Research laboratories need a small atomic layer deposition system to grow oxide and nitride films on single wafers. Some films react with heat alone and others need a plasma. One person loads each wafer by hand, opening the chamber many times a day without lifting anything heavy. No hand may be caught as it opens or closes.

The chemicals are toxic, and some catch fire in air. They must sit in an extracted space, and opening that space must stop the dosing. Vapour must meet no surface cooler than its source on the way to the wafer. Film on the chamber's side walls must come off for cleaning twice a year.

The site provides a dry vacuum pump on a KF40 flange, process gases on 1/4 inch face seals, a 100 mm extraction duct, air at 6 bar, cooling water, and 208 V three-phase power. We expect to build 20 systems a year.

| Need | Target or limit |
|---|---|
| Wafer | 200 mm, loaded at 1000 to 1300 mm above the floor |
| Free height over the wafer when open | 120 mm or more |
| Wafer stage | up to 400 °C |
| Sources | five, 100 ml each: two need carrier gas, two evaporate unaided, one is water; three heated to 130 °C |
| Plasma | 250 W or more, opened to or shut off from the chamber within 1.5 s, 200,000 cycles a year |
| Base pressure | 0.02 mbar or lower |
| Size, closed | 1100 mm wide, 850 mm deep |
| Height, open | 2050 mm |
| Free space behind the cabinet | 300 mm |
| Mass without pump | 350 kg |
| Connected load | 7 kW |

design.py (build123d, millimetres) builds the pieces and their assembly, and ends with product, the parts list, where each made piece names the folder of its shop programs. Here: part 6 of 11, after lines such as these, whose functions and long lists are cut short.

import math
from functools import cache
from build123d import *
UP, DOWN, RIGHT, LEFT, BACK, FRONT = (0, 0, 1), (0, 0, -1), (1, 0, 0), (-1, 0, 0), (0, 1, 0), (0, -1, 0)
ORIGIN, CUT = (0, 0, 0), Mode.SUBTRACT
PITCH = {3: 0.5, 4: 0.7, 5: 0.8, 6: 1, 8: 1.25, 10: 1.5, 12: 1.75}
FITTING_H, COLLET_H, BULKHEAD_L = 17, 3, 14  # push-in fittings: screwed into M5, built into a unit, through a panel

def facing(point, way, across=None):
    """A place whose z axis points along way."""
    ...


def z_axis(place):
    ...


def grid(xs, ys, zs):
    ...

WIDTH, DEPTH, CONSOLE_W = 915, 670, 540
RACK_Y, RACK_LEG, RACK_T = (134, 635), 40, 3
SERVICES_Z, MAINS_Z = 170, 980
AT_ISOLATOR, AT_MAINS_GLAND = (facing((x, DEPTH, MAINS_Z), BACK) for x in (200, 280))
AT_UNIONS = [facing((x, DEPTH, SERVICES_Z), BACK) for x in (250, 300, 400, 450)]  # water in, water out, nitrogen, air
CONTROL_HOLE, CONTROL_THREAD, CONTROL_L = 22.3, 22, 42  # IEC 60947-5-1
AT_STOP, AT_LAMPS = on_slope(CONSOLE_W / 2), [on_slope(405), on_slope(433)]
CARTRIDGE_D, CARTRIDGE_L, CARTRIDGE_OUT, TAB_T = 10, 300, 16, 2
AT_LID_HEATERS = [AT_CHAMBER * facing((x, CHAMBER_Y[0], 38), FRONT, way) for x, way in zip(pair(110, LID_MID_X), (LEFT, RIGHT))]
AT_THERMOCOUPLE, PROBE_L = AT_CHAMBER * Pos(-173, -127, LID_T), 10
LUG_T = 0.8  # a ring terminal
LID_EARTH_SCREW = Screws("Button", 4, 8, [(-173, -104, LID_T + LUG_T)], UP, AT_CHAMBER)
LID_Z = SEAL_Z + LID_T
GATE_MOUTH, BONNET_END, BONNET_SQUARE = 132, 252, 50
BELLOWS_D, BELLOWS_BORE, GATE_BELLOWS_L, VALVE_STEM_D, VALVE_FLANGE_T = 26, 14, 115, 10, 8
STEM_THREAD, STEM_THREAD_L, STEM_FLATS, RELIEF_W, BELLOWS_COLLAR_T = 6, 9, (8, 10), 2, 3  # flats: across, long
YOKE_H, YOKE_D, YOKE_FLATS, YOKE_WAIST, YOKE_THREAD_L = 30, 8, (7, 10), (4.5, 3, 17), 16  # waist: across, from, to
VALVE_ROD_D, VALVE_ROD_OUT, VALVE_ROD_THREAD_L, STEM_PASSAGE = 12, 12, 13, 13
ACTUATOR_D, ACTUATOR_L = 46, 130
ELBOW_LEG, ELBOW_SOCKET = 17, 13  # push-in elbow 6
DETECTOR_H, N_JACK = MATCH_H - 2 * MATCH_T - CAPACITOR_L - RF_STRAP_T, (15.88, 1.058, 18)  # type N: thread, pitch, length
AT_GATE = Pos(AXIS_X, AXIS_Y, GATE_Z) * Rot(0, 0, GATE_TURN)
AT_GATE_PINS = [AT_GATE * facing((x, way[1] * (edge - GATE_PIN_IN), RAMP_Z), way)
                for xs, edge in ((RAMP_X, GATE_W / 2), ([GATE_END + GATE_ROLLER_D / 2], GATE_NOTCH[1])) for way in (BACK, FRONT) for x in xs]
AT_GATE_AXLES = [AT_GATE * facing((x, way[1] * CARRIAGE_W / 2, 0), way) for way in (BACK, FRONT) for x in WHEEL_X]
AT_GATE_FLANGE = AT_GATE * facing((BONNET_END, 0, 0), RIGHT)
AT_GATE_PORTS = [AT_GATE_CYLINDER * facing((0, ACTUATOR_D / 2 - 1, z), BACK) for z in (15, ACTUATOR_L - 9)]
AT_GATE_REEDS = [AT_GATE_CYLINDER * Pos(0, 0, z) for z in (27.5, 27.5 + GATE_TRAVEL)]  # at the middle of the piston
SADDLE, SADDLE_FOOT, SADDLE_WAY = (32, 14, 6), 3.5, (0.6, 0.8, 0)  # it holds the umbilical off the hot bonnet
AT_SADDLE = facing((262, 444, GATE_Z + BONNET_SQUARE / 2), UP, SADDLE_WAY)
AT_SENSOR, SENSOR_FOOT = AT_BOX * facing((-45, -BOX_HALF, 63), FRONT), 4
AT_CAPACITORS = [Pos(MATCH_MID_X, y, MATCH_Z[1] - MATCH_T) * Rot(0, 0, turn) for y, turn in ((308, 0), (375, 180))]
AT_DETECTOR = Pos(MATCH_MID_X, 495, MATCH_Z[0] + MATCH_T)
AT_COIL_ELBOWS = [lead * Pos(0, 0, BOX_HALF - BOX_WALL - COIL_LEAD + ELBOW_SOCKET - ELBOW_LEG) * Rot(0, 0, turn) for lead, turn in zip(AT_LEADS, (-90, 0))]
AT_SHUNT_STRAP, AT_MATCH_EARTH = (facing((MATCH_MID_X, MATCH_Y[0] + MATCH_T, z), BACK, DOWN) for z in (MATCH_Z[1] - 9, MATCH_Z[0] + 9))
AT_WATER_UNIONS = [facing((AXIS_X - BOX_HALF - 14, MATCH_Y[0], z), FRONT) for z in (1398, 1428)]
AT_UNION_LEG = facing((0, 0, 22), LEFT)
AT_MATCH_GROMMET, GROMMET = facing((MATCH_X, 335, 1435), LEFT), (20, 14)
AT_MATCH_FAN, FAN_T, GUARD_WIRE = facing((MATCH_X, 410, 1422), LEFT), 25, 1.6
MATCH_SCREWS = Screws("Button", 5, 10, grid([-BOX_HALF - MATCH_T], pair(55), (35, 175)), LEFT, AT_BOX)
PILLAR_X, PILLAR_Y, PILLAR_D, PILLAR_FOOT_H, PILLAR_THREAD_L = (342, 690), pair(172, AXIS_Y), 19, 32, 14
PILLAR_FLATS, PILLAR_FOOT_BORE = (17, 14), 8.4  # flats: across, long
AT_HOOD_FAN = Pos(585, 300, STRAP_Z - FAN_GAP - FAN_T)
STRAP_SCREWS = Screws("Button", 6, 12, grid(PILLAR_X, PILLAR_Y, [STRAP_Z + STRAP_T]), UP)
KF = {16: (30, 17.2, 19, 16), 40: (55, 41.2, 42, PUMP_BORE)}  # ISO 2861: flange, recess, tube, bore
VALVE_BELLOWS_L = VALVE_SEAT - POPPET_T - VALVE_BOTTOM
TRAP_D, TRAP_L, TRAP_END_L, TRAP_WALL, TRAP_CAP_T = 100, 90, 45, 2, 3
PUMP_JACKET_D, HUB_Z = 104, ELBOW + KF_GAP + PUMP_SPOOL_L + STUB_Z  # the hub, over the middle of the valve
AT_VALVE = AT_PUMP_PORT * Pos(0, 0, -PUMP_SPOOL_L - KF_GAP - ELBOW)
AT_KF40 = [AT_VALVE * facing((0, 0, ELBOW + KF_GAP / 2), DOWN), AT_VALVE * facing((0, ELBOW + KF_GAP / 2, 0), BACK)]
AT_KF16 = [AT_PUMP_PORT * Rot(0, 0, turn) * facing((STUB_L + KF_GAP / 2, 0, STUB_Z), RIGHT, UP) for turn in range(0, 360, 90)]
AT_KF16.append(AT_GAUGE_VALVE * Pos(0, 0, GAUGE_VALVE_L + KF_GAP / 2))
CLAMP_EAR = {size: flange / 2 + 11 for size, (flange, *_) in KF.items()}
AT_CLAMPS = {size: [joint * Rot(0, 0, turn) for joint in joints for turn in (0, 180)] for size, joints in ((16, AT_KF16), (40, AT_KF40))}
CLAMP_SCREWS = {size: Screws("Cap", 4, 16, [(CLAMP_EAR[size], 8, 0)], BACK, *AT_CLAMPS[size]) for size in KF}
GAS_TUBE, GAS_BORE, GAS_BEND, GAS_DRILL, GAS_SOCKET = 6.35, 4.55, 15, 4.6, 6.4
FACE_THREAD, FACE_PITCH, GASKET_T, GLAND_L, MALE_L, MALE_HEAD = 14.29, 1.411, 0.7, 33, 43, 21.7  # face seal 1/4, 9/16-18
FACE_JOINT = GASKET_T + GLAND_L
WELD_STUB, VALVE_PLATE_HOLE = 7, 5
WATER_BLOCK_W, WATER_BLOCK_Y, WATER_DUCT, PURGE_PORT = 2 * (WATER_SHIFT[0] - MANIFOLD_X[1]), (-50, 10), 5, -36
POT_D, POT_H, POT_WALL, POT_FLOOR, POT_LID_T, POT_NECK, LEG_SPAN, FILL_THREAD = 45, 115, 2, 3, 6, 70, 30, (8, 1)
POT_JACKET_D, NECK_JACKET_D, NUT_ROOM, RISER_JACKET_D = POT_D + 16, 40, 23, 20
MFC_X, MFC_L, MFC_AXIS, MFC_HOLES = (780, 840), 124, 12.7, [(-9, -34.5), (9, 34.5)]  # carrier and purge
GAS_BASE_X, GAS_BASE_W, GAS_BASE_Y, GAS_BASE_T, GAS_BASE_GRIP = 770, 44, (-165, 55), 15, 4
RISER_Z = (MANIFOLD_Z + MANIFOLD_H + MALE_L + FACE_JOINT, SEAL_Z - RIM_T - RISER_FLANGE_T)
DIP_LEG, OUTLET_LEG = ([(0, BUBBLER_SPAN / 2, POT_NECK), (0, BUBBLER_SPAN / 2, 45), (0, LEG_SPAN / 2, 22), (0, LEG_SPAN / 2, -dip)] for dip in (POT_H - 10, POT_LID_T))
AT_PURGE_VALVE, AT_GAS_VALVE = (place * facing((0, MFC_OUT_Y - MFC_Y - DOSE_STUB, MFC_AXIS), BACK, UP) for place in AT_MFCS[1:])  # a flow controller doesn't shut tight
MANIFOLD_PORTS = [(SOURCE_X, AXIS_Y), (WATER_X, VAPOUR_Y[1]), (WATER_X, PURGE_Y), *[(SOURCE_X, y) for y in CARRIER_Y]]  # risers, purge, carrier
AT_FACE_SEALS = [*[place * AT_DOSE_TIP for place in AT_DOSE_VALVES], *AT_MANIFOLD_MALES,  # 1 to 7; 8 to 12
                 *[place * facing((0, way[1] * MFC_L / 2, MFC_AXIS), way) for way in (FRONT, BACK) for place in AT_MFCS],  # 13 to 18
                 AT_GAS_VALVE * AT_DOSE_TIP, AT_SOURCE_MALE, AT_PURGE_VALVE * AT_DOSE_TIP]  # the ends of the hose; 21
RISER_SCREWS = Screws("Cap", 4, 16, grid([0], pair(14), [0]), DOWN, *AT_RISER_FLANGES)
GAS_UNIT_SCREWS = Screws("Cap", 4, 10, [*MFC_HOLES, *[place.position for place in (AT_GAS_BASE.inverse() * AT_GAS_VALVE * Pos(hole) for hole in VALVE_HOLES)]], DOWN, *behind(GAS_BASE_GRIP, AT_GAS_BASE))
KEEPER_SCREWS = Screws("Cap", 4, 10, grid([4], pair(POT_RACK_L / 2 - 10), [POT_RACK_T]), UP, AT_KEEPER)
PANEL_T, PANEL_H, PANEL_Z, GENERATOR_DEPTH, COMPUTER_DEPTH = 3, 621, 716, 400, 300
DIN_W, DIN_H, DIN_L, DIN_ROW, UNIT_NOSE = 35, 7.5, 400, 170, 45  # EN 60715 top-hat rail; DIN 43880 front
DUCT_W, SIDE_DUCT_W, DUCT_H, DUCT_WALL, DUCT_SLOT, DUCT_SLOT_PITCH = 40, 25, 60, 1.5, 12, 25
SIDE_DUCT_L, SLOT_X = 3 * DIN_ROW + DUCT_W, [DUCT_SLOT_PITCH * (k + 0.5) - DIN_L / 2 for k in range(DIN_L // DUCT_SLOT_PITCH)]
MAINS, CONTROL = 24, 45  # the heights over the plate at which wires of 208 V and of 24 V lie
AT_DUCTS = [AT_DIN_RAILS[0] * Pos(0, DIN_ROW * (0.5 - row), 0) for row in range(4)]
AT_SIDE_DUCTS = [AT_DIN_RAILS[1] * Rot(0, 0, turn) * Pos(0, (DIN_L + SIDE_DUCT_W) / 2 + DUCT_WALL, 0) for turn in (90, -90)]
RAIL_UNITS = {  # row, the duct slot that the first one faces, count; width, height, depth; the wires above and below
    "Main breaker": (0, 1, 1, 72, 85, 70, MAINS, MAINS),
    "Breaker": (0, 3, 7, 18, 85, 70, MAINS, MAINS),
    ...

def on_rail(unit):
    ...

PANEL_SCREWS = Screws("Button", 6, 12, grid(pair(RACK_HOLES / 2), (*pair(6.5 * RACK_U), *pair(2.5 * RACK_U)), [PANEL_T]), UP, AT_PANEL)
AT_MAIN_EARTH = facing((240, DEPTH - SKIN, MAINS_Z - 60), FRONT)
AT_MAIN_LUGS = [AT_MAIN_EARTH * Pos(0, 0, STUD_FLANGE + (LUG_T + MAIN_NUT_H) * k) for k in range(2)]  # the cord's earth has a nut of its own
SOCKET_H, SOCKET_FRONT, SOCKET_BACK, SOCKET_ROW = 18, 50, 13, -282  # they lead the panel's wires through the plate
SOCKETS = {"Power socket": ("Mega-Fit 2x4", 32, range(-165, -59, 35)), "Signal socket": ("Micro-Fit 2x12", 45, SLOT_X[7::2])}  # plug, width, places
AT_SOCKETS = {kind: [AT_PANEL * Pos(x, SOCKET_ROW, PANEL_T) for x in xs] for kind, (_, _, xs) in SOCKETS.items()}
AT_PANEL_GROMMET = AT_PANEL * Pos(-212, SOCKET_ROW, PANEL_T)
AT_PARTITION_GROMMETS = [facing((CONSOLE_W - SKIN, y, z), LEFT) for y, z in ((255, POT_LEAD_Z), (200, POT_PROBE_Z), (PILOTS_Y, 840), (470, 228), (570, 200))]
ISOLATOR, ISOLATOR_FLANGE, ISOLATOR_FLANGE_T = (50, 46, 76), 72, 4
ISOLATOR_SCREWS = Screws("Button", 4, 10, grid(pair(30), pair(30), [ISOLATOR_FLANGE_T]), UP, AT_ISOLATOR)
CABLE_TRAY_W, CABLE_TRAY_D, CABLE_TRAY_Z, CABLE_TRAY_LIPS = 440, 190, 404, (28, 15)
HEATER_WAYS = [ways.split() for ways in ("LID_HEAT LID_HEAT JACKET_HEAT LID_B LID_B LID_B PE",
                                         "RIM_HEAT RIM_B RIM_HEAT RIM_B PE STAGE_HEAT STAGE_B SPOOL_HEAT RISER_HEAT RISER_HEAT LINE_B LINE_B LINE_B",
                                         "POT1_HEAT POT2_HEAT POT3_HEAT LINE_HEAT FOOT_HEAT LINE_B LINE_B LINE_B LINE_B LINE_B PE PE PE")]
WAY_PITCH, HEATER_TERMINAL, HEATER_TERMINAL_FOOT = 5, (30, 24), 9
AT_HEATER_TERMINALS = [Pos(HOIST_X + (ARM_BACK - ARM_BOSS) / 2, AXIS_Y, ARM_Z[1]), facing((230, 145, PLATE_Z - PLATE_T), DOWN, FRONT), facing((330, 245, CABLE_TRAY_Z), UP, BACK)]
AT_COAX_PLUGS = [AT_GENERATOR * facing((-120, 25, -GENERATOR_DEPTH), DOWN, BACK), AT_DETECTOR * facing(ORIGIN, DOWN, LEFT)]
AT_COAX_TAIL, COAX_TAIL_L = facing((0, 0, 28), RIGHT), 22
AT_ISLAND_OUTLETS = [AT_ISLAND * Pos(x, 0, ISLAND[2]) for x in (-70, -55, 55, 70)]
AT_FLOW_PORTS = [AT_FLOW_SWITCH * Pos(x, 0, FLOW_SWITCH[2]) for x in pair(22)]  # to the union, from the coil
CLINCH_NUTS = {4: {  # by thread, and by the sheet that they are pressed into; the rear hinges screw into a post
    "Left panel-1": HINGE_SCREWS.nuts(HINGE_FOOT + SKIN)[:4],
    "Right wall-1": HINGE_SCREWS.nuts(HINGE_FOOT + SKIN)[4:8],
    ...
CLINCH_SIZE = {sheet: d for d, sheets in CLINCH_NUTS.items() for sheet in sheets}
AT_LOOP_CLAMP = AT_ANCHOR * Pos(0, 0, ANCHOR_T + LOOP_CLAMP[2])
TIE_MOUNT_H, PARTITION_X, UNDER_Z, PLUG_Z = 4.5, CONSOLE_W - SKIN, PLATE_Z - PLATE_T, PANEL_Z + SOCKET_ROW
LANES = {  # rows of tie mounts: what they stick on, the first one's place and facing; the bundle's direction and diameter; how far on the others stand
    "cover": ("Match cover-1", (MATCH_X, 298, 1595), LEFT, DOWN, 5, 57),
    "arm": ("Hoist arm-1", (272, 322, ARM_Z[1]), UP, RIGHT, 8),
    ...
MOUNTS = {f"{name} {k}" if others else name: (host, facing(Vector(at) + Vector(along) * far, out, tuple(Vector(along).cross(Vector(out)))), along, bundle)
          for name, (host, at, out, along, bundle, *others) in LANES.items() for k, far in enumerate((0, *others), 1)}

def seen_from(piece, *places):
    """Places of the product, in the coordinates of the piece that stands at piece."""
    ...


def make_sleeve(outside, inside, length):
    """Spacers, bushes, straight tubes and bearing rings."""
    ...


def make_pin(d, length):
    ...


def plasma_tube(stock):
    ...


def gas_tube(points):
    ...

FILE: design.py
def make_gate_bellows():  # the envelope of its folds
    return make_sleeve(BELLOWS_D, BELLOWS_BORE, GATE_BELLOWS_L)


def make_plasma_tube():
    return plasma_tube(stock=0)


def make_pillar_foot():
    return make_sleeve(PILLAR_D + 2, PILLAR_FOOT_BORE, PILLAR_FOOT_H)


def make_valve_bellows():  # the envelope of its folds
    return make_sleeve(BELLOWS_D, BELLOWS_BORE, VALVE_BELLOWS_L)


def make_trap_shell():
    return make_sleeve(TRAP_D, TRAP_D - 2 * TRAP_WALL, TRAP_L)


def make_manifold_plug():
    return make_pin(WATER_DUCT - 0.05, 10)


def make_dip_leg():
    return gas_tube(DIP_LEG)


def make_outlet_leg():
    return gas_tube(OUTLET_LEG)


def make_pot_lid():
    return make_sleeve(POT_D, GAS_SOCKET, POT_LID_T)


def make_pot_neck():
    return make_sleeve(GAS_TUBE, GAS_BORE, POT_NECK + POT_LID_T)


def make_riser():
    return make_sleeve(GAS_TUBE, GAS_BORE, RISER_Z[1] - WELD_STUB - RISER_Z[0])


# ================================================================ the product's lists
S304, S316, A6061, A5052 = "stainless steel 304", "stainless steel 316L", "aluminium 6061-T6", "aluminium 5052-H32"
C45, CRMO, BRONZE, BRASS, ALUMINA = "steel C45", "alloy steel 42CrMo4", "bronze CuSn12", "brass C360", "ceramic Al2O3"
HARD_STAINLESS = "stainless steel 17-4PH"  # the bar is bought aged to H1025, 35 to 38 HRC, and cut as sold
STEEL, BEIGE, JACKET, GOLD = "stainless steel", "#c4b48e plastic", "#6c727c plastic", "#b5a87c paint"
HOIST_CYLINDER = "air cylinder ISO 15552 63 x 152 with piloted check valves and exhaust throttles, magnetic piston"
GATE_CYLINDER, VALVE_CYLINDER = "air cylinder 40 x 80, magnetic piston", "air cylinder 40 x 40, spring extended with 350 N"
MAIN_SWITCH = "lockable main isolator 3-pole 32 A, flush"
# The coil has 1.4 uH; a plasma of 1.5 to 9 ohm is matched with 1340 to 500 pF in shunt and about 110 pF in series.
CAPACITORS = {"Load": "vacuum capacitor 150 to 1500 pF with gear motor 24 V 3 W", "Tune": "vacuum capacitor 50 to 500 pF with gear motor 24 V 3 W"}


def copies(piece, places):
    return [place * piece for place in places]


def made(folder, material, finish=None, **more):
    return {"folder": folder, "material": material, "finish": finish or material, **more}


def bought(name, finish, grams, *threads, **more):
    return {"bought": name, "finish": finish, "grams": grams, **({"threads": list(threads)} if threads else {}), **more}


def o_ring(ring):
    return {"bought": f"ORING {ring[0]}x{ring[1]}", "material": "rubber FKM"}


def male(d, pitch, z0, z1):
    return {"male": True, "d": d, "pitch": pitch, "from": [0, 0, z0], "to": [0, 0, z1]}


def female(d, pitch, z0, z1):
    return {**male(d, pitch, z0, z1), "male": False}


def point(place, z=0):
    return [round(v, 4) for v in (place * Pos(0, 0, z)).position]


def threads_for(piece, screws, grip, count=None):
    """The tapped holes that these screws go into, once they have passed grip."""
    return [{"male": False, "d": screws.d, "pitch": PITCH[screws.d], "from": point(place, -grip), "to": point(place, -screws.length - 2 * PITCH[screws.d])}
            for place in seen_from(piece, *screws.places[:count])]


def port_threads(piece, *places):
    return [{"male": False, "d": 5, "pitch": PITCH[5], "from": point(port), "to": point(port, -5)} for port in seen_from(piece, *places)]


def stem_threads(low, high, stud_l=STEM_THREAD_L):
    return [male(STEM_THREAD, PITCH[STEM_THREAD], *span) for span in ((low - stud_l, low), (high, high + STEM_THREAD_L))]


def post_threads(piece, posts):
    return [{"male": False, "d": 4, "pitch": PITCH[4], "from": point(post, -VALVE_FLANGE_T), "to": point(post, -YOKE_THREAD_L - 2 * PITCH[4])} for post in seen_from(piece, *posts)]


def rod_thread(stroke):
    return female(STEM_THREAD, PITCH[STEM_THREAD], -VALVE_ROD_OUT - stroke, VALVE_ROD_THREAD_L - VALVE_ROD_OUT - stroke)


def clamp_thread(size):
    return {"male": False, "d": 4, "pitch": PITCH[4], "from": [-CLAMP_EAR[size], 0.5, 0], "to": [-CLAMP_EAR[size], 8, 0]}


def jack_thread(piece, plug):
    place = seen_from(piece, plug)[0]
    return {"male": True, "d": N_JACK[0], "pitch": N_JACK[1], "from": point(place, 4), "to": point(place, N_JACK[2])}


PANEL_THREAD, VALVE_BASE_THREADS = male(CONTROL_THREAD, 1.5, -14, 0), threads_for(AT_GAS_VALVE, GAS_UNIT_SCREWS, GAS_BASE_GRIP)[2:]
MFC_THREADS = [{"male": True, "d": FACE_THREAD, "pitch": FACE_PITCH, "from": [0, end * (MFC_L / 2 - 4.8), MFC_AXIS], "to": [0, end * (MFC_L / 2 - 15.7), MFC_AXIS]} for end in (-1, 1)]


def named(piece, last, first=1):
    return [f"{piece}-{k}" for k in range(first, last + 1)]


def clinched(sheet):
    d = CLINCH_SIZE[sheet]
    sheets = [name for name, places in CLINCH_NUTS[d].items() for _ in places]
    return [f"Clinch nut M{d}-{k}" for k, name in enumerate(sheets, 1) if name == sheet]


def listed(names):
    return [names] if isinstance(names, str) else list(names)


def join(kind, first, second):
    """One copy to several, or two lists pair by pair."""
    first, second = listed(first), listed(second)
    count = max(len(first), len(second))
    return [[first[k % len(first)], second[k % len(second)], kind] for k in range(count)]


def put(names, way=None, travel=None, **more):
    return {"put": listed(names), **({"from": list(way), "travel": travel} if way else {}), **more}


def fasten(*sets, only=slice(None)):
    """A step for each direction from which these screws go in."""
    steps = []
    for screws in sets:
        ways = {}
        for name, place in list(zip(screws.names, screws.places))[only]:
            ways.setdefault(z_axis(place), []).append(name)
        steps += [put(names, way, screws.length + 2) for way, names in ways.items()]
    return steps


def fasten_under(screws, aside, *onward):
    """Screws of a bolt circle under an overhang: each comes from the side, then goes in."""
    middle = sum((place.position for place in screws.places), Vector()) / len(screws.places)
    return [put(name, path=[list(Vector(z_axis(place)) * (screws.length + 1)), list((place.position - middle).normalized() * aside), *onward])
            for name, place in zip(screws.names, screws.places)]


def group(name, *steps):
    return {"group": name, "steps": list(steps)}


def stick(host, side=None, past=None, onward=None):
    """The tie mounts on this copy, or on one side of it; inside the cabinet they are brought in past a clear point."""
    steps = []
    for k, (on, place, *_) in enumerate(MOUNTS.values(), 1):
        if on == host and side in (None, z_axis(place)):
            way = [list(Vector(past) - Vector(point(place, 25))), list(onward)] if past else []
            steps.append(put(f"Tie mount-{k}", path=[list(Vector(z_axis(place)) * 25), *way]))
    return steps


def against(way):
    return [-v for v in way]


def joint(name, kind, on, moves, place, span, **more):
    return {"name": name, "type": kind, "on": on, "moves": moves, "at": point(place), "axis": z_axis(place), "range": list(span), **more}


def kf_steps(size, k, unit, travel):
    """Centring ring, the part that it seals, and the clamp of flange joint k."""
    way = z_axis({16: AT_KF16, 40: AT_KF40}[size][k])
    halves = [put(f"Clamp half {size}-{n + 1}", tuple(Plane(AT_CLAMPS[size][n]).y_dir), KF[size][0] / 2 + 10) for n in (2 * k, 2 * k + 1)]
    return [put(f"Centring ring {size}-{k + 1}", way, 20), put(unit, way, travel), *halves, *fasten(CLAMP_SCREWS[size], only=slice(2 * k, 2 * k + 2))]


def face_seal_steps(k):
    way = z_axis(AT_FACE_SEALS[k - 1])
    return [group(f"gland {k}", put(f"Face seal gland-{k}"), put(f"Face seal gasket-{k}", against(way), 10)), put(f"@gland {k}", way, 10), put(f"Face seal nut-{k}", way, 48)]


def gland_steps(k):
    """The gland at the end of a line; its nut goes on before it is welded."""
    way = z_axis(AT_FACE_SEALS[k - 1])
    return [group(f"gland {k}", put(f"Face seal gland-{k}"), put(f"Face seal nut-{k}", way, 50)), put(f"@gland {k}", against(way), 30), put(f"Face seal gasket-{k}", against(way), 20)]


def pot_valve_steps(k):
    return [put([f"Hand valve-{k}", f"Handwheel-{k}"], UP, 30), *gland_steps(k)]


def roller_steps(*numbers):
    return [put(f"{piece}-{k}", z_axis(AT_GATE_PINS[k - 1]), 30) for k in numbers for piece in ("Gate pin", "Gate roller")]


def wheel_steps(k):
    way = z_axis(AT_GATE_AXLES[k - 1])
    return [group(f"wheel {k}", put(f"Gate axle-{k}"), put(f"Gate wheel-{k}", against(way), 20)), put(f"@wheel {k}", way, 20)]


def riser_steps(k):
    """The jacket is strapped on once the line is welded, cleaned and leak-tested."""
    return [group(f"riser {k}", put(f"Riser-{k}"), put(f"Riser flange-{k}", UP, 20), *gland_steps(7 + k), put(f"Transfer seal-{2 + k}", UP, 10)), put(f"@riser {k}", DOWN, 320),
            *fasten(RISER_SCREWS, only=slice(2 * k - 2, 2 * k)),
            *[put(f"{half}-{k}", path=[[side * 5, 0, 0], [0, 100 if k == 1 else -100, 0]]) for half, side in (("Riser jacket", -1), ("Riser jacket cover", 1))]]


SLOPE_OUT, GATE_OUT = z_axis(AT_STOP), z_axis(AT_GATE_FLANGE)
INTO_CONSOLE, INTO_CABINET, UNDER_ROOF, INTO_BAY = ((270, 300, 700), (0, -400, 0)), ((590, 450, 620), (400, 0, 0)), ((755, 290, 850), (200, 0, 0)), ((700, 200, 1070), (0, 0, 80))
UNDER_SHELF, OFF_VALVE = ((660, 480, 290), (400, 0, 0)), [[0, 0, -30], [45, 0, 0], [0, 0, 14], [65, 0, 0]]
OUT_BEHIND = [[0, 0, -120], [0, 220, 0]]
POT_JACKETS, JACKET_COVERS = ["Bubbler jacket-1", *named("Pot jacket", 2)], ["Bubbler jacket cover-1", *named("Pot jacket cover", 2)]
GAUGES = ["Vacuum switch-1", "Vent valve-1", "Cold cathode gauge-1", "Capacitance gauge-1"]
KF16_JOINTS = [*zip(named("Gauge stub", 4), (*GAUGES[:2], "Gauge valve-1", GAUGES[3])), ("Gauge valve-1", GAUGES[2])]
POT_LEGS = ["Dip leg-1", "Outlet leg-1", *named("Pot neck", 3), "Outlet leg-2", "Dip leg-2"]


# ================================================================ wires and hoses
ZONES = ("STAGE", "RIM", "LID", "LINE")  # each has a breaker, and a limiter ahead of its relays
COIL_CHAIN = ("SAFE", "COOL1", "COOL2", "COOL3", "COIL")  # through the second contact of each limiter to the contactor's coil
BREAKERS = {"SUPPLY": "F1 F2", "PC": "F2 F3", "RF": "V W", "STAGE": "U V", "RIM": "V W", "LID": "W U", "LINE": "W U"}
HEATERS = {"STAGE": "STAGE", "RIM": "RIM", "LID": "LID", "JACKET": "LID", "LINE": "LINE"}  # load: zone
TWIN_HEATERS = (("POT1", "POT2"), ("POT3", "FOOT"), ("RISER", "SPOOL"))  # the jackets of the zone LINE, two to a twin relay
LOADS = [*HEATERS, *sum(TWIN_HEATERS, ())]  # each has a thermocouple and an output of its own
INCOMING = ("L1", "L2", "L3")  # from the cord
PHASES = ("T1", "T2", "T3", "F1", "F2", "F3", "U", "V", "W")  # from isolator, main breaker and contactor: 6 mm2 bears 24 A in the ducts
AMPS = {**dict.fromkeys(INCOMING + PHASES, 16), "SUPPLY": 0.6, "PC": 0.7, "RF": 3.4, "STAGE": 7.2, "RIM": 4.8, "LID": 5.8, "JACKET": 1, "POT1": 0.5, "POT2": 0.5, "POT3": 0.5,
        "FOOT": 0.2, "RISER": 0.3, "SPOOL": 0.4, "LINE": 3.9}
CORD, SCREENED, GAUGE_CABLE, MATCH_CABLE = ("3x1.5 mains cable", 7.1), ("4x0.25 screened grey cable", 5.3), ("3x0.25 screened grey cable", 4.8), ("6x0.25 screened grey robot cable", 6.1)
SIX_CORE = ("6x0.25 screened grey cable", 5.8)
SINGLE_COUPLE, DUPLEX_COUPLE = ("2x0.22 screened grey thermocouple cable K, PTFE", 3), ("4x0.22 screened grey thermocouple cable K, PTFE", 4)
SINGLE_FLEX, DUPLEX_FLEX = ((f"{kind} flex", d) for kind, d in (SINGLE_COUPLE, DUPLEX_COUPLE))  # fine-stranded where they move with the lid
PLATE_FITTED, POTS_FITTED = PANEL_SCREWS.names[-1], KEEPER_SCREWS.names[-1]


def couples(*names):
    return " ".join(f"{name}_K+ {name}_K-" for name in names)


POWER_PLUGS = {"lid heaters": "LID_HEAT JACKET_HEAT LID_B PE", "rack power": "RF_A RF_B PE PC_A PC_B PE",
               "chamber heaters": "STAGE_HEAT STAGE_B RIM_HEAT RIM_B SPOOL_HEAT RISER_HEAT LINE_B PE", "cabinet heaters": "POT1_HEAT POT2_HEAT POT3_HEAT LINE_HEAT FOOT_HEAT LINE_B PE"}
SIGNAL_PLUGS = {
    "lid signals": "VIN GND AUTO DARK MAG_OUT PHASE_OUT VIN GATE_SHUT VIN GATE_OPEN " + couples("LID", "LID_LIMIT", "JACKET"),
    "fascia": "VIN/controls LEFT RIGHT RAISE SYSTEM GND/lamps S11 S12 S21 S22 SHUT GUARD1 VACUUM GUARD2 VIN GND CARRIER_SET CARRIER_FLOW VIN GND PURGE_SET PURGE_FLOW " + couples("RISER"),
    "chamber signals": "VIN VACUUM VENT GND VIN GND HIGH_VACUUM CATHODE_ON VIN GND PRESSURE VIN GND SHUT " + couples("STAGE", "STAGE_LIMIT", "RIM", "RIM_LIMIT", "SPOOL"),
    "rack signals": "SAFE HANDS PROCESS GND BUS_A BUS_B GND RF_ON RF_SET RF_BACK RF_LOCK1 RF_LOCK2 EXTRACT WATER VIN LOWERED VIN RAISED VIN GND SAFE GND PUMP_ON PUMP_RUNS",
    "cabinet signals": "VIN/controls TOGGLE MODE KEY1 KEY2 KEY3 VIN EXTRACT VIN GND PLASMA_SET PLASMA_FLOW " + couples("POT1", "POT2", "POT3", "LINE", "LINE_LIMIT", "FOOT"),
}


def end(on, by, at, out, nets="", **more):
    """nets: what lies on its pins, in their order; with a cable, they reach it as that cable's cores."""
    return {"on": on, "by": by, "at": at, "out": out, "nets": nets, **more}


def end_at(on, by, place, z=0, nets="", **more):
    return end(on, by, point(place, z), z_axis(place), nets, **more)


def end_behind(on, by, place, depth, nets="", **more):
    return end(on, by, point(place, -depth), against(z_axis(place)), nets, **more)


def header(ref, nets, **more):
    return {"board": "Match board-1", "ref": ref, "out": LEFT, "nets": nets, "keyed": "marked sleeves", **more}


def socket_of(name):
    kind, plugs = ("Power socket", POWER_PLUGS) if name in POWER_PLUGS else ("Signal socket", SIGNAL_PLUGS)
    k = list(plugs).index(name)
    return f"{kind}-{k + 1}", SOCKETS[kind][0], AT_SOCKETS[kind][k], plugs[name]


def plug(name, **more):
    copy, family, place, nets = socket_of(name)
    return end_behind(copy, family, place, SOCKET_BACK, nets, row=RIGHT, keyed="coding pins", **more)


def heater_terminal(k, side, only=slice(None)):
    """The heaters' leads come in at its front, one to a way; the feed at its back, on the first way of each net."""
    nets, (width, height) = HEATER_WAYS[k - 1], HEATER_TERMINAL
    ways = range(len(nets))[only] if side == FRONT else [nets.index(net) for net in dict.fromkeys(nets)]

    def mouth(way):
        return AT_HEATER_TERMINALS[k - 1] * facing((WAY_PITCH * (way - (len(nets) - 1) / 2), side[1] * width / 2, height / 2), side)

    return end_at(["Heater terminal-1", *named("Long heater terminal", 2)][k - 1], "ferrule", mouth((ways[0] + ways[-1]) / 2), 0, " ".join(nets[way] for way in ways),
                  pins={str(pin): point(mouth(way)) for pin, way in enumerate(ways, 1)}, row=z_axis(AT_HEATER_TERMINALS[k - 1] * facing(ORIGIN, RIGHT)), fitted_in_place=True)


def on_riser(k, z, nets, **more):
    return end_at(f"Riser jacket-{k}", "lead", facing((*MANIFOLD_PORTS[k - 1], z), LEFT), RISER_JACKET_D / 2, nets, **more)


def on_pump_line(z, nets, **more):
    return end_at("Pump line jacket-1", "lead", facing(point(AT_VALVE, z), (1, -1, 0), UP), PUMP_JACKET_D / 2, nets, **more)


def tie(on, at, along):
    return {"tie": on, "at": at, "along": along}


def tray_tie(x, y, along, bundle):
    return tie("Cable tray-1", (x, y, CABLE_TRAY_Z + bundle / 2), along)


def tape(x, y, along):
    return {"by": "tape", "on": "Lid-1", "at": (x, y, LID_Z + 3), "along": along}


def fork(at, along):
    return {"at": at, "along": along}


def lane(name):
    return [key for key in MOUNTS if key.rstrip("0123456789") == f"{name} "]


def hose(kind, d, start, finish):
    return {"kind": kind, "d": d, "from": start, "to": finish}


def covered(cover, *runs):
    return [{"via": run, "cover": cover} for run in runs]


def dressed(cover, *ways):
    """Runs that the fitter bends along their points, which give their lengths."""
    runs = [[item for stop in way for item in ((stop, 0) if isinstance(stop, str) else (stop,))][:-1] for way in ways]
    return [{"via": run, "dressed": True, **({"cover": cover} if cover else {})} for run in runs]


def wire_for(label):
    """Size in mm2, colour and current."""
    net, _, mark = label.partition("/")
    circuit, _, role = net.partition("_")
    if net[-2:] in ("K+", "K-"):  # type K extension wire
        return 0.22, "green" if net[-1] == "+" else "white", 0
    if net == "PE":
        return 4 if mark == "main" else 1.5, "green-yellow", 0
    if circuit in AMPS and role in ("", "A", "B", "SAFE", "HEAT"):
        return 4 if net in INCOMING else 6 if net in PHASES else 1.5, "black", AMPS[circuit]
    colour, amps = {"DC": ("red", 1), "VIN": ("red", 0.6), "+24V": ("red", 0.3), "GND": ("blue", 0.6), "SAFE": ("orange", 0.6)}.get(net, ("white", 0.1))
    return (1, colour, 3.5) if mark == "main" else (0.34, colour, amps)


def harness(name, after, ends, runs, holds=None, cables=(), insulation=""):
    """Each net is chained through the ends that name it, with twin ferrules where it goes on; the first of them shares the others out among its pins.
    A slash parts two wires of one net."""
    pins, wires, sheaths = {}, [], {}
    for key, spot in ends.items():
        for pin, label in enumerate(spot["nets"].split(), 1):
            pins.setdefault(label, []).append((key, str(pin)))
    for label, found in pins.items():
        net, (size, colour, amps) = label.partition("/")[0], wire_for(label)
        hub, rest = [pin for pin in found if pin[0] == found[0][0]], [pin for pin in found if pin[0] != found[0][0]]
        for k, first in enumerate(hub):
            chain = [first, *rest[k * len(rest) // len(hub):(k + 1) * len(rest) // len(hub)]]
            for (start, a), (finish, b) in zip(chain, chain[1:]):
                if "cable" in ends[finish]:
                    sheaths.setdefault(finish, {**hose(*ends[finish]["cable"], start, finish), "cores": []})["cores"].append([net, a, b, colour, amps])
                else:
                    wires.append([net, f"{start}.{a}", f"{finish}.{b}", f"{size} mm2 {colour} {insulation}".strip(), amps])
    passed = [stop for run in runs for stop in (run["via"] if isinstance(run, dict) else run)]
    mounts = {key: tie(f"Tie mount-{k}", point(place, TIE_MOUNT_H + bundle / 2), along) for k, (key, (_, place, along, bundle)) in enumerate(MOUNTS.items(), 1) if key in passed}
    return {"name": name, "after": after, "ends": {key: {word: value for word, value in spot.items() if word not in ("nets", "cable")} for key, spot in ends.items()},
            "holds": {**mounts, **(holds or {})}, "runs": runs, "wires": wires, "cables": [*sheaths.values(), *cables]}

def panel_wiring(terminals, plugs, side, level, feed=()):
    """Ends, forks and runs of the wires that lie at this level over the plate: up one side duct, along the cross ducts, and through a slot to each terminal."""
    y, ends, holds, runs = RACK_Y[0] - PANEL_T - level, {}, {}, []
    for unit, k, way, nets in terminals:
        (x, _, z), (width, height, _, above, below) = on_rail(unit)[k - 1].position, RAIL_UNITS[unit][3:]
        face = height if level == (above if way == UP else below) else UNIT_NOSE
        ends[f"{unit} {k} {'top' if way == UP else 'bottom'}"] = end(f"{unit}-{k}", "ferrule", (x, y, z + way[2] * face / 2), way, nets, row=RIGHT, pitch=min(7, round(width / len(nets.split()), 1)))
    for name in plugs:
        copy, _, place, labels = socket_of(name)
        nets = " ".join(dict.fromkeys(label.partition("/")[0] for label in labels.split()))
        ends[name] = end(copy, "spring", (place.position.X, y, PLUG_Z + SOCKET_H / 2), UP, nets, row=RIGHT, pitch=4 if name in POWER_PLUGS else 2.2)

    def gather(duct, along, bend, ways):
        """Joins the ways that turn off from one duct, the farthest first, and gives the way that leads to them all."""
        onward, *nearer = sorted(ways, key=lambda way: -Vector(way[0]).dot(Vector(along)))
        for way in nearer:
            key = f"{duct} at {abs(Vector(way[0]).dot(Vector(along))):.0f}"
            holds[key] = fork(tuple(Vector(way[0]) - Vector(along) * bend), along)
            runs.extend(dressed(None, [key, *way]))
            if len(onward) > 1:
                runs.extend(dressed(None, [key, *onward]))
            elif onward != [key]:
                runs.append({"via": [key, round(math.dist(holds[key]["at"], holds[onward[0]]["at"])), *onward], "in": duct})
            onward = [key]
        return onward

    def through_slot(key, z):
        x = ends[key]["at"][0]
        slot = min((CONSOLE_W / 2 + slot for slot in SLOT_X), key=lambda slot: abs(slot - x))
        return [(slot, y, z), *([(slot, y, z - DUCT_W / 2 - 4), (x, y, z - DUCT_W)] if key in POWER_PLUGS else []), key]

    rows = []
    for row, z in enumerate((duct.position.Z for duct in AT_DUCTS), 1):
        ways = [through_slot(key, z) for key, spot in ends.items() if 0 < (z - spot["at"][2]) * spot["out"][2] < DIN_ROW / 2]
        rows.append([(AT_SIDE_DUCTS[side].position.X, y, z), *gather(f"Wire duct-{row}", (RIGHT, LEFT)[side], 14, ways)])
    if feed:
        runs += dressed("sleeve", [*feed, *gather(f"Side duct-{side + 1}", UP, 16, rows)])
    else:
        runs += dressed(None, [*reversed(rows[-1]), *gather(f"Side duct-{side + 1}", UP, 16, rows[:-1])])
    return ends, holds, runs


def inlet_harness():
    x, terminals = AT_MAINS_GLAND.position.X, AT_ISOLATOR * facing((0, 0, 12 - ISOLATOR[2]), RIGHT)
    cores = [[net, str(pin), str(pin), colour, AMPS.get(net, 0)] for pin, (net, colour) in enumerate((("L1", "brown"), ("L2", "black"), ("L3", "grey"), ("PE", "green-yellow")), 1)]
    return harness("Mains inlet", ISOLATOR_SCREWS.names[-1],
                   {"supply": {"by": "open", "at": point(AT_MAINS_GLAND, 70), "out": FRONT, "nets": ""},
                    "jacket": {"by": "strip", "at": point(AT_MAINS_GLAND, -20), "along": FRONT, "nets": "L1 L2 L3 PE/main"},
                    "isolator": end_at("Isolator-1", "ferrule", terminals, ISOLATOR[0] / 2, "L1 L2 L3", row=UP, pitch=10),
                    "stud": end("Main earth stud-1", "ring M6", point(AT_MAIN_LUGS[0]), RIGHT, "PE/main", row=FRONT)},
                   [["supply", 56, "gland", 34, "jacket"], *dressed("sleeve", ["jacket", "earth", (x, terminals.position.Y, MAINS_Z), "isolator"]), ["earth", 155, (292, 605, 955), (295, 645, 922), "stud"]],
                   {"gland": {"by": "Mains gland-1", "at": point(AT_MAINS_GLAND, 14), "along": FRONT}, "earth": fork(point(AT_MAINS_GLAND, -40), FRONT)},
                   [{**hose("4x4 rubber mains cable", 15, "supply", "jacket"), "cores": cores}])


def power_harness():
    terminals, z = AT_ISOLATOR * facing((0, 0, 12 - ISOLATOR[2]), LEFT), AT_MAIN_EARTH.position.Z
    ends, holds, runs = panel_wiring([
        ("Earth terminal", 1, DOWN, "PE/main" + " PE" * 5), ("Main breaker", 1, UP, "T1 T2 T3"), ("Main breaker", 1, DOWN, "F1 F2 F3"), ("Contactor", 1, UP, "F1 F2 F3"), ("Contactor", 1, DOWN, "U V W"),
        *[("Breaker", k, way, nets) for k, (load, phases) in enumerate(BREAKERS.items(), 1) for way, nets in ((UP, phases), (DOWN, f"{load}_A {load}_B"))],
        ("Power supply", 1, UP, "SUPPLY_A SUPPLY_B PE"), *[("Temperature limiter", k, UP, f"{zone}_A {zone}_SAFE") for k, zone in enumerate(ZONES, 1)],
        *[("Heater relay", k, UP, f"{zone}_SAFE {load}_HEAT") for k, (load, zone) in enumerate(HEATERS.items(), 1)],
        *[("Twin heater relay", k, UP, f"LINE_SAFE {a}_HEAT {b}_HEAT") for k, (a, b) in enumerate(TWIN_HEATERS, 1)]], POWER_PLUGS, 0, MAINS,
        ["isolator", (145, 606, MAINS_Z), (145, 621, z), "earth", (22, 621, z), *lane("mains riser"), (22, 621, PLUG_Z), (12, 570, PLUG_Z), *lane("mains"), (12, 205, PLUG_Z),
         *[point(AT_PANEL_GROMMET, out) for out in (-74, MAINS)]])
    ends |= {"isolator": end_at("Isolator-1", "ferrule", terminals, ISOLATOR[0] / 2, "T1 T2 T3", row=UP, pitch=10, fitted_in_place=True),
             "stud": end("Main earth stud-1", "ring M6", point(AT_MAIN_LUGS[1]), LEFT, "PE/main", row=FRONT, fitted_in_place=True)}
    holds["earth"] = fork((110, 621, z), LEFT)
    runs += dressed(None, ["stud", (195, 661, z), (160, 621, z), "earth"])
    return harness("Mains and power", PLATE_FITTED, ends, runs, holds, insulation="silicone")


def control_harness():
    ends, holds, runs = panel_wiring([
        ("Terminal", 1, UP, "VIN " * 6), ("Terminal", 2, UP, "GND " * 6), ("Terminal", 1, DOWN, "VIN/main"), ("Terminal", 2, DOWN, "GND/main"),
        ("Power supply", 1, DOWN, "DC/main GND/main"), ("DC breaker", 1, DOWN, "DC/main VIN/main"),
        ("Safety relay", 1, UP, "VIN GND SAFE"), ("Safety relay", 1, DOWN, "S11 S12 S21 S22 RESET"), ("Reset button", 1, DOWN, "VIN RESET"),
        ("Safety relay", 2, UP, "SAFE GND HANDS"), ("Safety relay", 2, DOWN, "LEFT RIGHT"), ("Contactor", 1, UP, "COIL GND"),
        ("Safety relay", 3, UP, "WATER GND SAFE PROCESS RF_LOCK1 RF_LOCK2"), ("Safety relay", 3, DOWN, "GUARD1 GUARD2"),
        ("Controller", 1, UP, "VIN GND SAFE HANDS PROCESS RAISE TOGGLE MODE KEY1 KEY2 KEY3 SHUT GUARD1 LOWERED RAISED VACUUM WATER EXTRACT DARK GATE_SHUT GATE_OPEN PUMP_RUNS"),
        ("Controller", 1, DOWN, " ".join(f"{load}_ON" for load in LOADS) + " SYSTEM VENT CATHODE_ON AUTO RF_ON PUMP_ON BUS_A BUS_B"),
        *[("Input module", k, UP, "VIN GND BUS_A BUS_B") for k in (1, 2, 3, 4)],
        ("Input module", 1, DOWN, couples(*LOADS[:6])), ("Input module", 2, DOWN, couples(*LOADS[6:])),
        ("Input module", 3, DOWN, "GND PRESSURE HIGH_VACUUM MAG_OUT PHASE_OUT"), ("Input module", 4, DOWN, "GND CARRIER_SET CARRIER_FLOW PURGE_SET PURGE_FLOW PLASMA_SET PLASMA_FLOW RF_SET RF_BACK"),
        *[("Temperature limiter", k, DOWN, f"VIN GND {COIL_CHAIN[k - 1]} {COIL_CHAIN[k]} " + couples(f"{zone}_LIMIT")) for k, zone in enumerate(ZONES, 1)],
        *[("Heater relay", k, DOWN, f"{load}_ON GND") for k, load in enumerate(HEATERS, 1)],
        *[("Twin heater relay", k, DOWN, f"{a}_ON {b}_ON GND") for k, (a, b) in enumerate(TWIN_HEATERS, 1)]], SIGNAL_PLUGS, 1, CONTROL)
    return harness("Control", PLATE_FITTED, ends, runs, holds)


def umbilical():
    """It slides in the cable tube, out of a loop that hangs in the console."""
    ends = {
        "power": plug("lid heaters"), "signals": plug("lid signals"), "terminal": heater_terminal(1, BACK),
        "match": header("J1", "VIN GND AUTO DARK MAG_OUT PHASE_OUT", cable=MATCH_CABLE),
        "probe": end_at("Thermocouple-1", "lead", AT_THERMOCOUPLE, 18, couples("LID", "LID_LIMIT"), cable=DUPLEX_FLEX),
        "jacket": end_at("Valve jacket-1", "lead", AT_GATE * facing((GATE_MOUTH, 74, -5), RIGHT), 0, couples("JACKET"), cable=SINGLE_FLEX),
        **{f"reed {k + 1}": end_at(f"Gate reed switch-{k + 1}", "lead", AT_GATE_REEDS[k] * facing((ACTUATOR_D / 2 + 6, 5, 0), BACK), 0, nets)
           for k, nets in enumerate(("VIN GATE_SHUT", "VIN GATE_OPEN"))},
        **{f"gate {k}": end_at(f"Air fitting 4-{k}", "fitting", place, FITTING_H) for k, place in enumerate(AT_GATE_PORTS, 1)},
        **{f"valve {k}": end_at("Valve island-1", "fitting", place, COLLET_H) for k, place in enumerate(AT_ISLAND_OUTLETS[2:], 1)},
        **{f"coax {k}": end_at(on, "mould", place * AT_COAX_TAIL, COAX_TAIL_L, drawn=f"Coax plug-{k}") for k, (on, place) in enumerate(zip(("RF generator-1", "Detector-1"), AT_COAX_PLUGS), 1)},
        **{f"coil {k}": end_at(f"Elbow union-{k}", "fitting", place * AT_UNION_LEG, ELBOW_LEG) for k, place in enumerate(AT_WATER_UNIONS, 1)},
        "water in": end_behind("Bulkhead union-1", "fitting", AT_UNIONS[0], BULKHEAD_L), "water out": end_at("Flow switch-1", "fitting", AT_FLOW_PORTS[1], COLLET_H),
        **{name: end_at(f"Face seal gland-{k}", "fitting", AT_FACE_SEALS[k - 1], FACE_JOINT) for name, k in (("gas in", 19), ("gas", 20))},
    }
    holds = {"tray": tray_tie(170, 235, (-0.8, 0.6, 0), 12), "plugs": fork((70, 295, 468), (-0.5, 0.7, 0.5)), "services": fork((190, 590, 340), RIGHT), "island": fork((400, 465, 500), RIGHT),
             "gas line": tie("Hood pillar-2", (342, 558, 1480), UP), "air": fork((207, 494, 1415), LEFT),
             "loop": {"by": "Umbilical clamp-2", "at": point(AT_LOOP_CLAMP), "along": DOWN, "after": "Umbilical clamp-2"},
             "bonnet": tie("Tie saddle-1", point(AT_SADDLE, SADDLE[2] + 9), SADDLE_WAY)}
    runs = [
        *covered("braid", ["power", 148, "plugs"], ["signals", 130, (240, 195, 422), "tray", 137, (115, 262, 432), "plugs"]), ["island", 75, "valve 1"], ["island", 75, "valve 2"],
        ["services", 235, (248, 600, 260), (250, 615, 185), "water in"], ["services", 255, (300, 578, 290), (312, 590, 222), "water out"],
        ["services", 620, (335, 590, 290), (420, 575, 212), *[point(AT_PARTITION_GROMMETS[4], z) for z in (20, -20)], (620, 545, 165), "gas hose 2", 120, "gas hose 1",
         250, (660, 275, 125), (705, 258, 130), (755, 285, 139), "gas in"],
        ["left rear", 405, (60, 565, 460), (150, 560, 370), "coax 1"],
        *covered("ties",
                 ["plugs", 145, (28, 358, 510), "left front 1", 150, "left front 2", 150, "left front 3", 350, (16, 385, 975), (24, 445, 1022), (30, 510, 985), "loop"],
                 ["services", 375, (60, 585, 400), "left rear", 635, (70, 590, 850), (100, 582, 990), (45, 545, 1020), "loop"], ["left rear", 480, (70, 550, 505), (250, 500, 490), "island"],
                 ["loop", 1035, (42, 505, 810), (100, 425, 745), (172, 355, 810), *grid([185], [341], (950, 1100, 1250)), (215, 380, 1340), "bonnet"]),
        ["loop", 1325, (37, 495, 800), (85, 405, 730), (165, 330, 800), *grid([190], [318], (950, 1100, 1250)), (158, 278, 1370), (232, 242, 1420), "coil 1"],
        ["loop", 1405, (30, 490, 790), (75, 395, 715), (152, 325, 790), *grid([178], [319], (950, 1100, 1250)), (150, 285, 1402), (228, 246, 1456), "coil 2"],
        ["bonnet", 85, "coax 2"], ["bonnet", 240, (305, 530, 1365), (338, 558, 1420), "gas line", 330, (370, 575, 1590), (470, 560, 1637), "gas"],
        ["bonnet", 155, (280, 488, 1388), "air"], ["air", 105, (172, 479, 1400), "gate 1"], ["air", 160, (112, 499, 1405), "gate 2"],
        ["air", 140, (166, 459, 1385), "reed 1"], ["air", 180, (112, 472, 1385), "reed 2"],
        ["bonnet", 400, (275, 510, 1410), (215, 470, 1465), (195, 385, 1478), "match"], *covered("braid", ["bonnet", 235, (285, 490, 1325), (268, 470, 1268), (251, 420, 1257), "terminal"]),
        ["bonnet", 430, (296, 505, 1325), (298, 470, 1268), (290, 370, 1272), (300, 275, 1285), "probe"], ["bonnet", 370, (288, 500, 1322), (280, 460, 1275), (265, 385, 1295), "jacket"],
    ]
    cables = [hose("RG400 coax", 5, "coax 1", "coax 2"), hose("grey braided 316L corrugated hose, welded to its glands", 8, "gas in", "gas"), hose("black PU hose 6x4", 6, "water in", "coil 1"),
              hose("black PU hose 6x4", 6, "water out", "coil 2"), *[hose("clear PA12 hose 4x2.5", 4, f"valve {k}", f"gate {k}") for k in (1, 2)]]
    return harness("Lid umbilical", PLATE_FITTED, ends, runs, holds, cables, "PTFE flex")


def lid_harnesses():
    after, grommet, z = STRAP_SCREWS.names[-1], [point(AT_MATCH_GROMMET, z) for z in (15, 0, -10)], LID_Z + 3
    inline = {"by": "JST SM 2", "at": (655, 186, 1636), "row": BACK, "body": "lid"}
    return [
        harness("Lid leads", after,
                {"terminal": heater_terminal(1, FRONT),
                 **{f"heater {k}": end_at(f"Cartridge heater-{k}", "lead", place, CARTRIDGE_OUT, "LID_HEAT LID_B") for k, place in enumerate(AT_LID_HEATERS, 3)},
                 "jacket": end_at("Valve jacket-1", "lead", AT_GATE * facing((GATE_MOUTH, 74, -60), RIGHT), 0, "JACKET_HEAT LID_B"),
                 "earth": end("Lid-1", "ring M4", point(LID_EARTH_SCREW.places[0], -LUG_T), BACK, "PE", row=UP)},
                [*dressed("braid", ["terminal", (251, 322, 1255), "arm", (303, 322, 1253), (303, 310, z), "edge", (303, 226, z), (350, 218, z), (375, 205, z), "left", (445, 205, z), (445, 277, z),
                                    "middle", (525, 277, z), (525, 200, z), "right"]),
                 *covered("braid", ["left", 125, (425, 180, 1222), (415, 150, 1190), "heater 3"], ["right", 170, (620, 180, 1235), (625, 145, 1200), "heater 4"], ["arm", 72, "jacket"]),
                 ["arm", 88, (312, 315, 1235), "earth"]],
                {"edge": tape(303, 290, FRONT), "left": tape(400, 205, RIGHT), "middle": tape(485, 277, RIGHT), "right": tape(560, 200, RIGHT)}, insulation="PTFE"),
        harness("Fan and sensor", after,
                {"J6": header("J6", "+24V/fan GND/fan"), "fan": {**inline, "out": RIGHT, "nets": "+24V/fan GND/fan", "mates": "Hood fan.plug"},
                 "J7": header("J7", "+24V LIGHT GND"), "sensor": end_at("Plasma sensor-1", "lead", AT_SENSOR * facing((10, 0, 11), RIGHT), 0, "+24V LIGHT GND")},
                [["J6", 100, (262, 325, 1628), (282, 300, 1622), "cover 1"], ["J7", 90, (262, 322, 1612), (284, 300, 1616), "cover 1"],
                 *covered("white sleeve", ["cover 1", 60, "cover 2", 175, (287, 280, 1485), (310, 225, 1462), "left pillar"],
                          ["left pillar", 265, (345, 184, 1400), (380, 200, 1420), (440, 255, 1470), (472, 262, 1455), "sensor"],
                          ["left pillar", 500, (350, 184, 1385), (520, 200, 1420), (660, 200, 1480), "right pillar", 88, (684, 184, 1620), "fan"])],
                {"left pillar": tie("Hood pillar-1", (330, 198, 1435), DOWN), "right pillar": tie("Hood pillar-3", (678, 200, 1565), UP)}),
        harness("Hood fan", after,
                {"plug": {**inline, "out": LEFT, "nets": "+24V GND", "mates": "Fan and sensor.fan"}, "fan": end_at("Hood fan-1", "lead", AT_HOOD_FAN * facing((0, -60, 12), FRONT), 0, "+24V GND")},
                covered("sleeve", ["plug", 100, (600, 200, 1628), "fan"])),
        harness("Match fan", after, {"J5": header("J5", "+24V GND"), "fan": end_at("Match fan-1", "lead", AT_MATCH_FAN * facing((30, 0, 12), RIGHT), 0, "+24V GND")},
                [["J5", 85, (260, 442, 1462), (270, 458, 1432), "fan"]]),
        harness("Servos", "Match board-1",
                {"J2": header("J2", "MAG PHASE +12V"), "J3": header("J3", "LOAD_A LOAD_B"), "J4": header("J4", "TUNE_A TUNE_B"),
                 "detector": end_at("Detector-1", "lead", AT_DETECTOR * facing((-12, -25, 20), FRONT), 0, "MAG PHASE +12V"),
                 **{name: end_at(f"{name.title()} capacitor-1", "lead", facing(point(AT_CAPACITORS[k], -45), LEFT), 18, f"{name}_A {name}_B") for k, name in enumerate(("LOAD", "TUNE"))}},
                [*[[ref, length, (258, 330, z), "edge"] for ref, length, z in (("J2", 50, 1520), ("J3", 65, 1533), ("J4", 80, 1546))], ["edge", 120, (264, 322, 1455), *grommet, "inside"],
                 ["inside", 150, (306, 315, 1560), "LOAD"], ["inside", 150, (306, 368, 1560), "TUNE"],
                 *dressed("sleeve", ["inside", (308, 338, 1466), (300, 360, 1466), (300, 360, 1402), (323, 445, 1402), "detector"])],
                {"edge": fork((260, 320, 1495), DOWN), "inside": fork((308, 338, 1452), UP)}),
        harness("Detector earth", MATCH_SCREWS.names[-1],
                {"detector": end_at("Detector-1", "lead", AT_DETECTOR * facing((-12, -25, 7), FRONT), 0, "GND"), "case": end("Match case-1", "ring M4", point(AT_MATCH_EARTH), LEFT, "GND", row=BACK)},
                dressed(None, ["case", (318, 276, 1389), (318, 300, 1385), (329, 440, 1385), "detector"])),
        *[harness(f"Coil water {k + 1}", f"Coil elbow-{k + 1}",
                  {"union": end_behind(f"Elbow union-{k + 1}", "fitting", AT_WATER_UNIONS[k], BULKHEAD_L),
                   "coil": end_at(f"Coil elbow-{k + 1}", "fitting", AT_COIL_ELBOWS[k] * facing(ORIGIN, RIGHT), ELBOW_LEG)},
                  [["union", *way, "coil"]], cables=[hose("black PU hose 6x4", 6, "union", "coil")])
          for k, way in enumerate(([76, (360, 322, 1402)], [270, (366, 345, 1424), (366, 425, 1432), (362, 462, 1475), (353, 452, 1507)]))],
    ]


def up_the_plate(name):
    """From a plug into the lane that climbs the back of the mounting plate."""
    _, (x, y, _), _, _, bundle, *_ = LANES[name]
    return ["plug", (x, y + 60, PLUG_Z), (x, y + 60, PLUG_Z + 60), (x, y + TIE_MOUNT_H + bundle / 2, PLUG_Z + 110), *lane(name)]
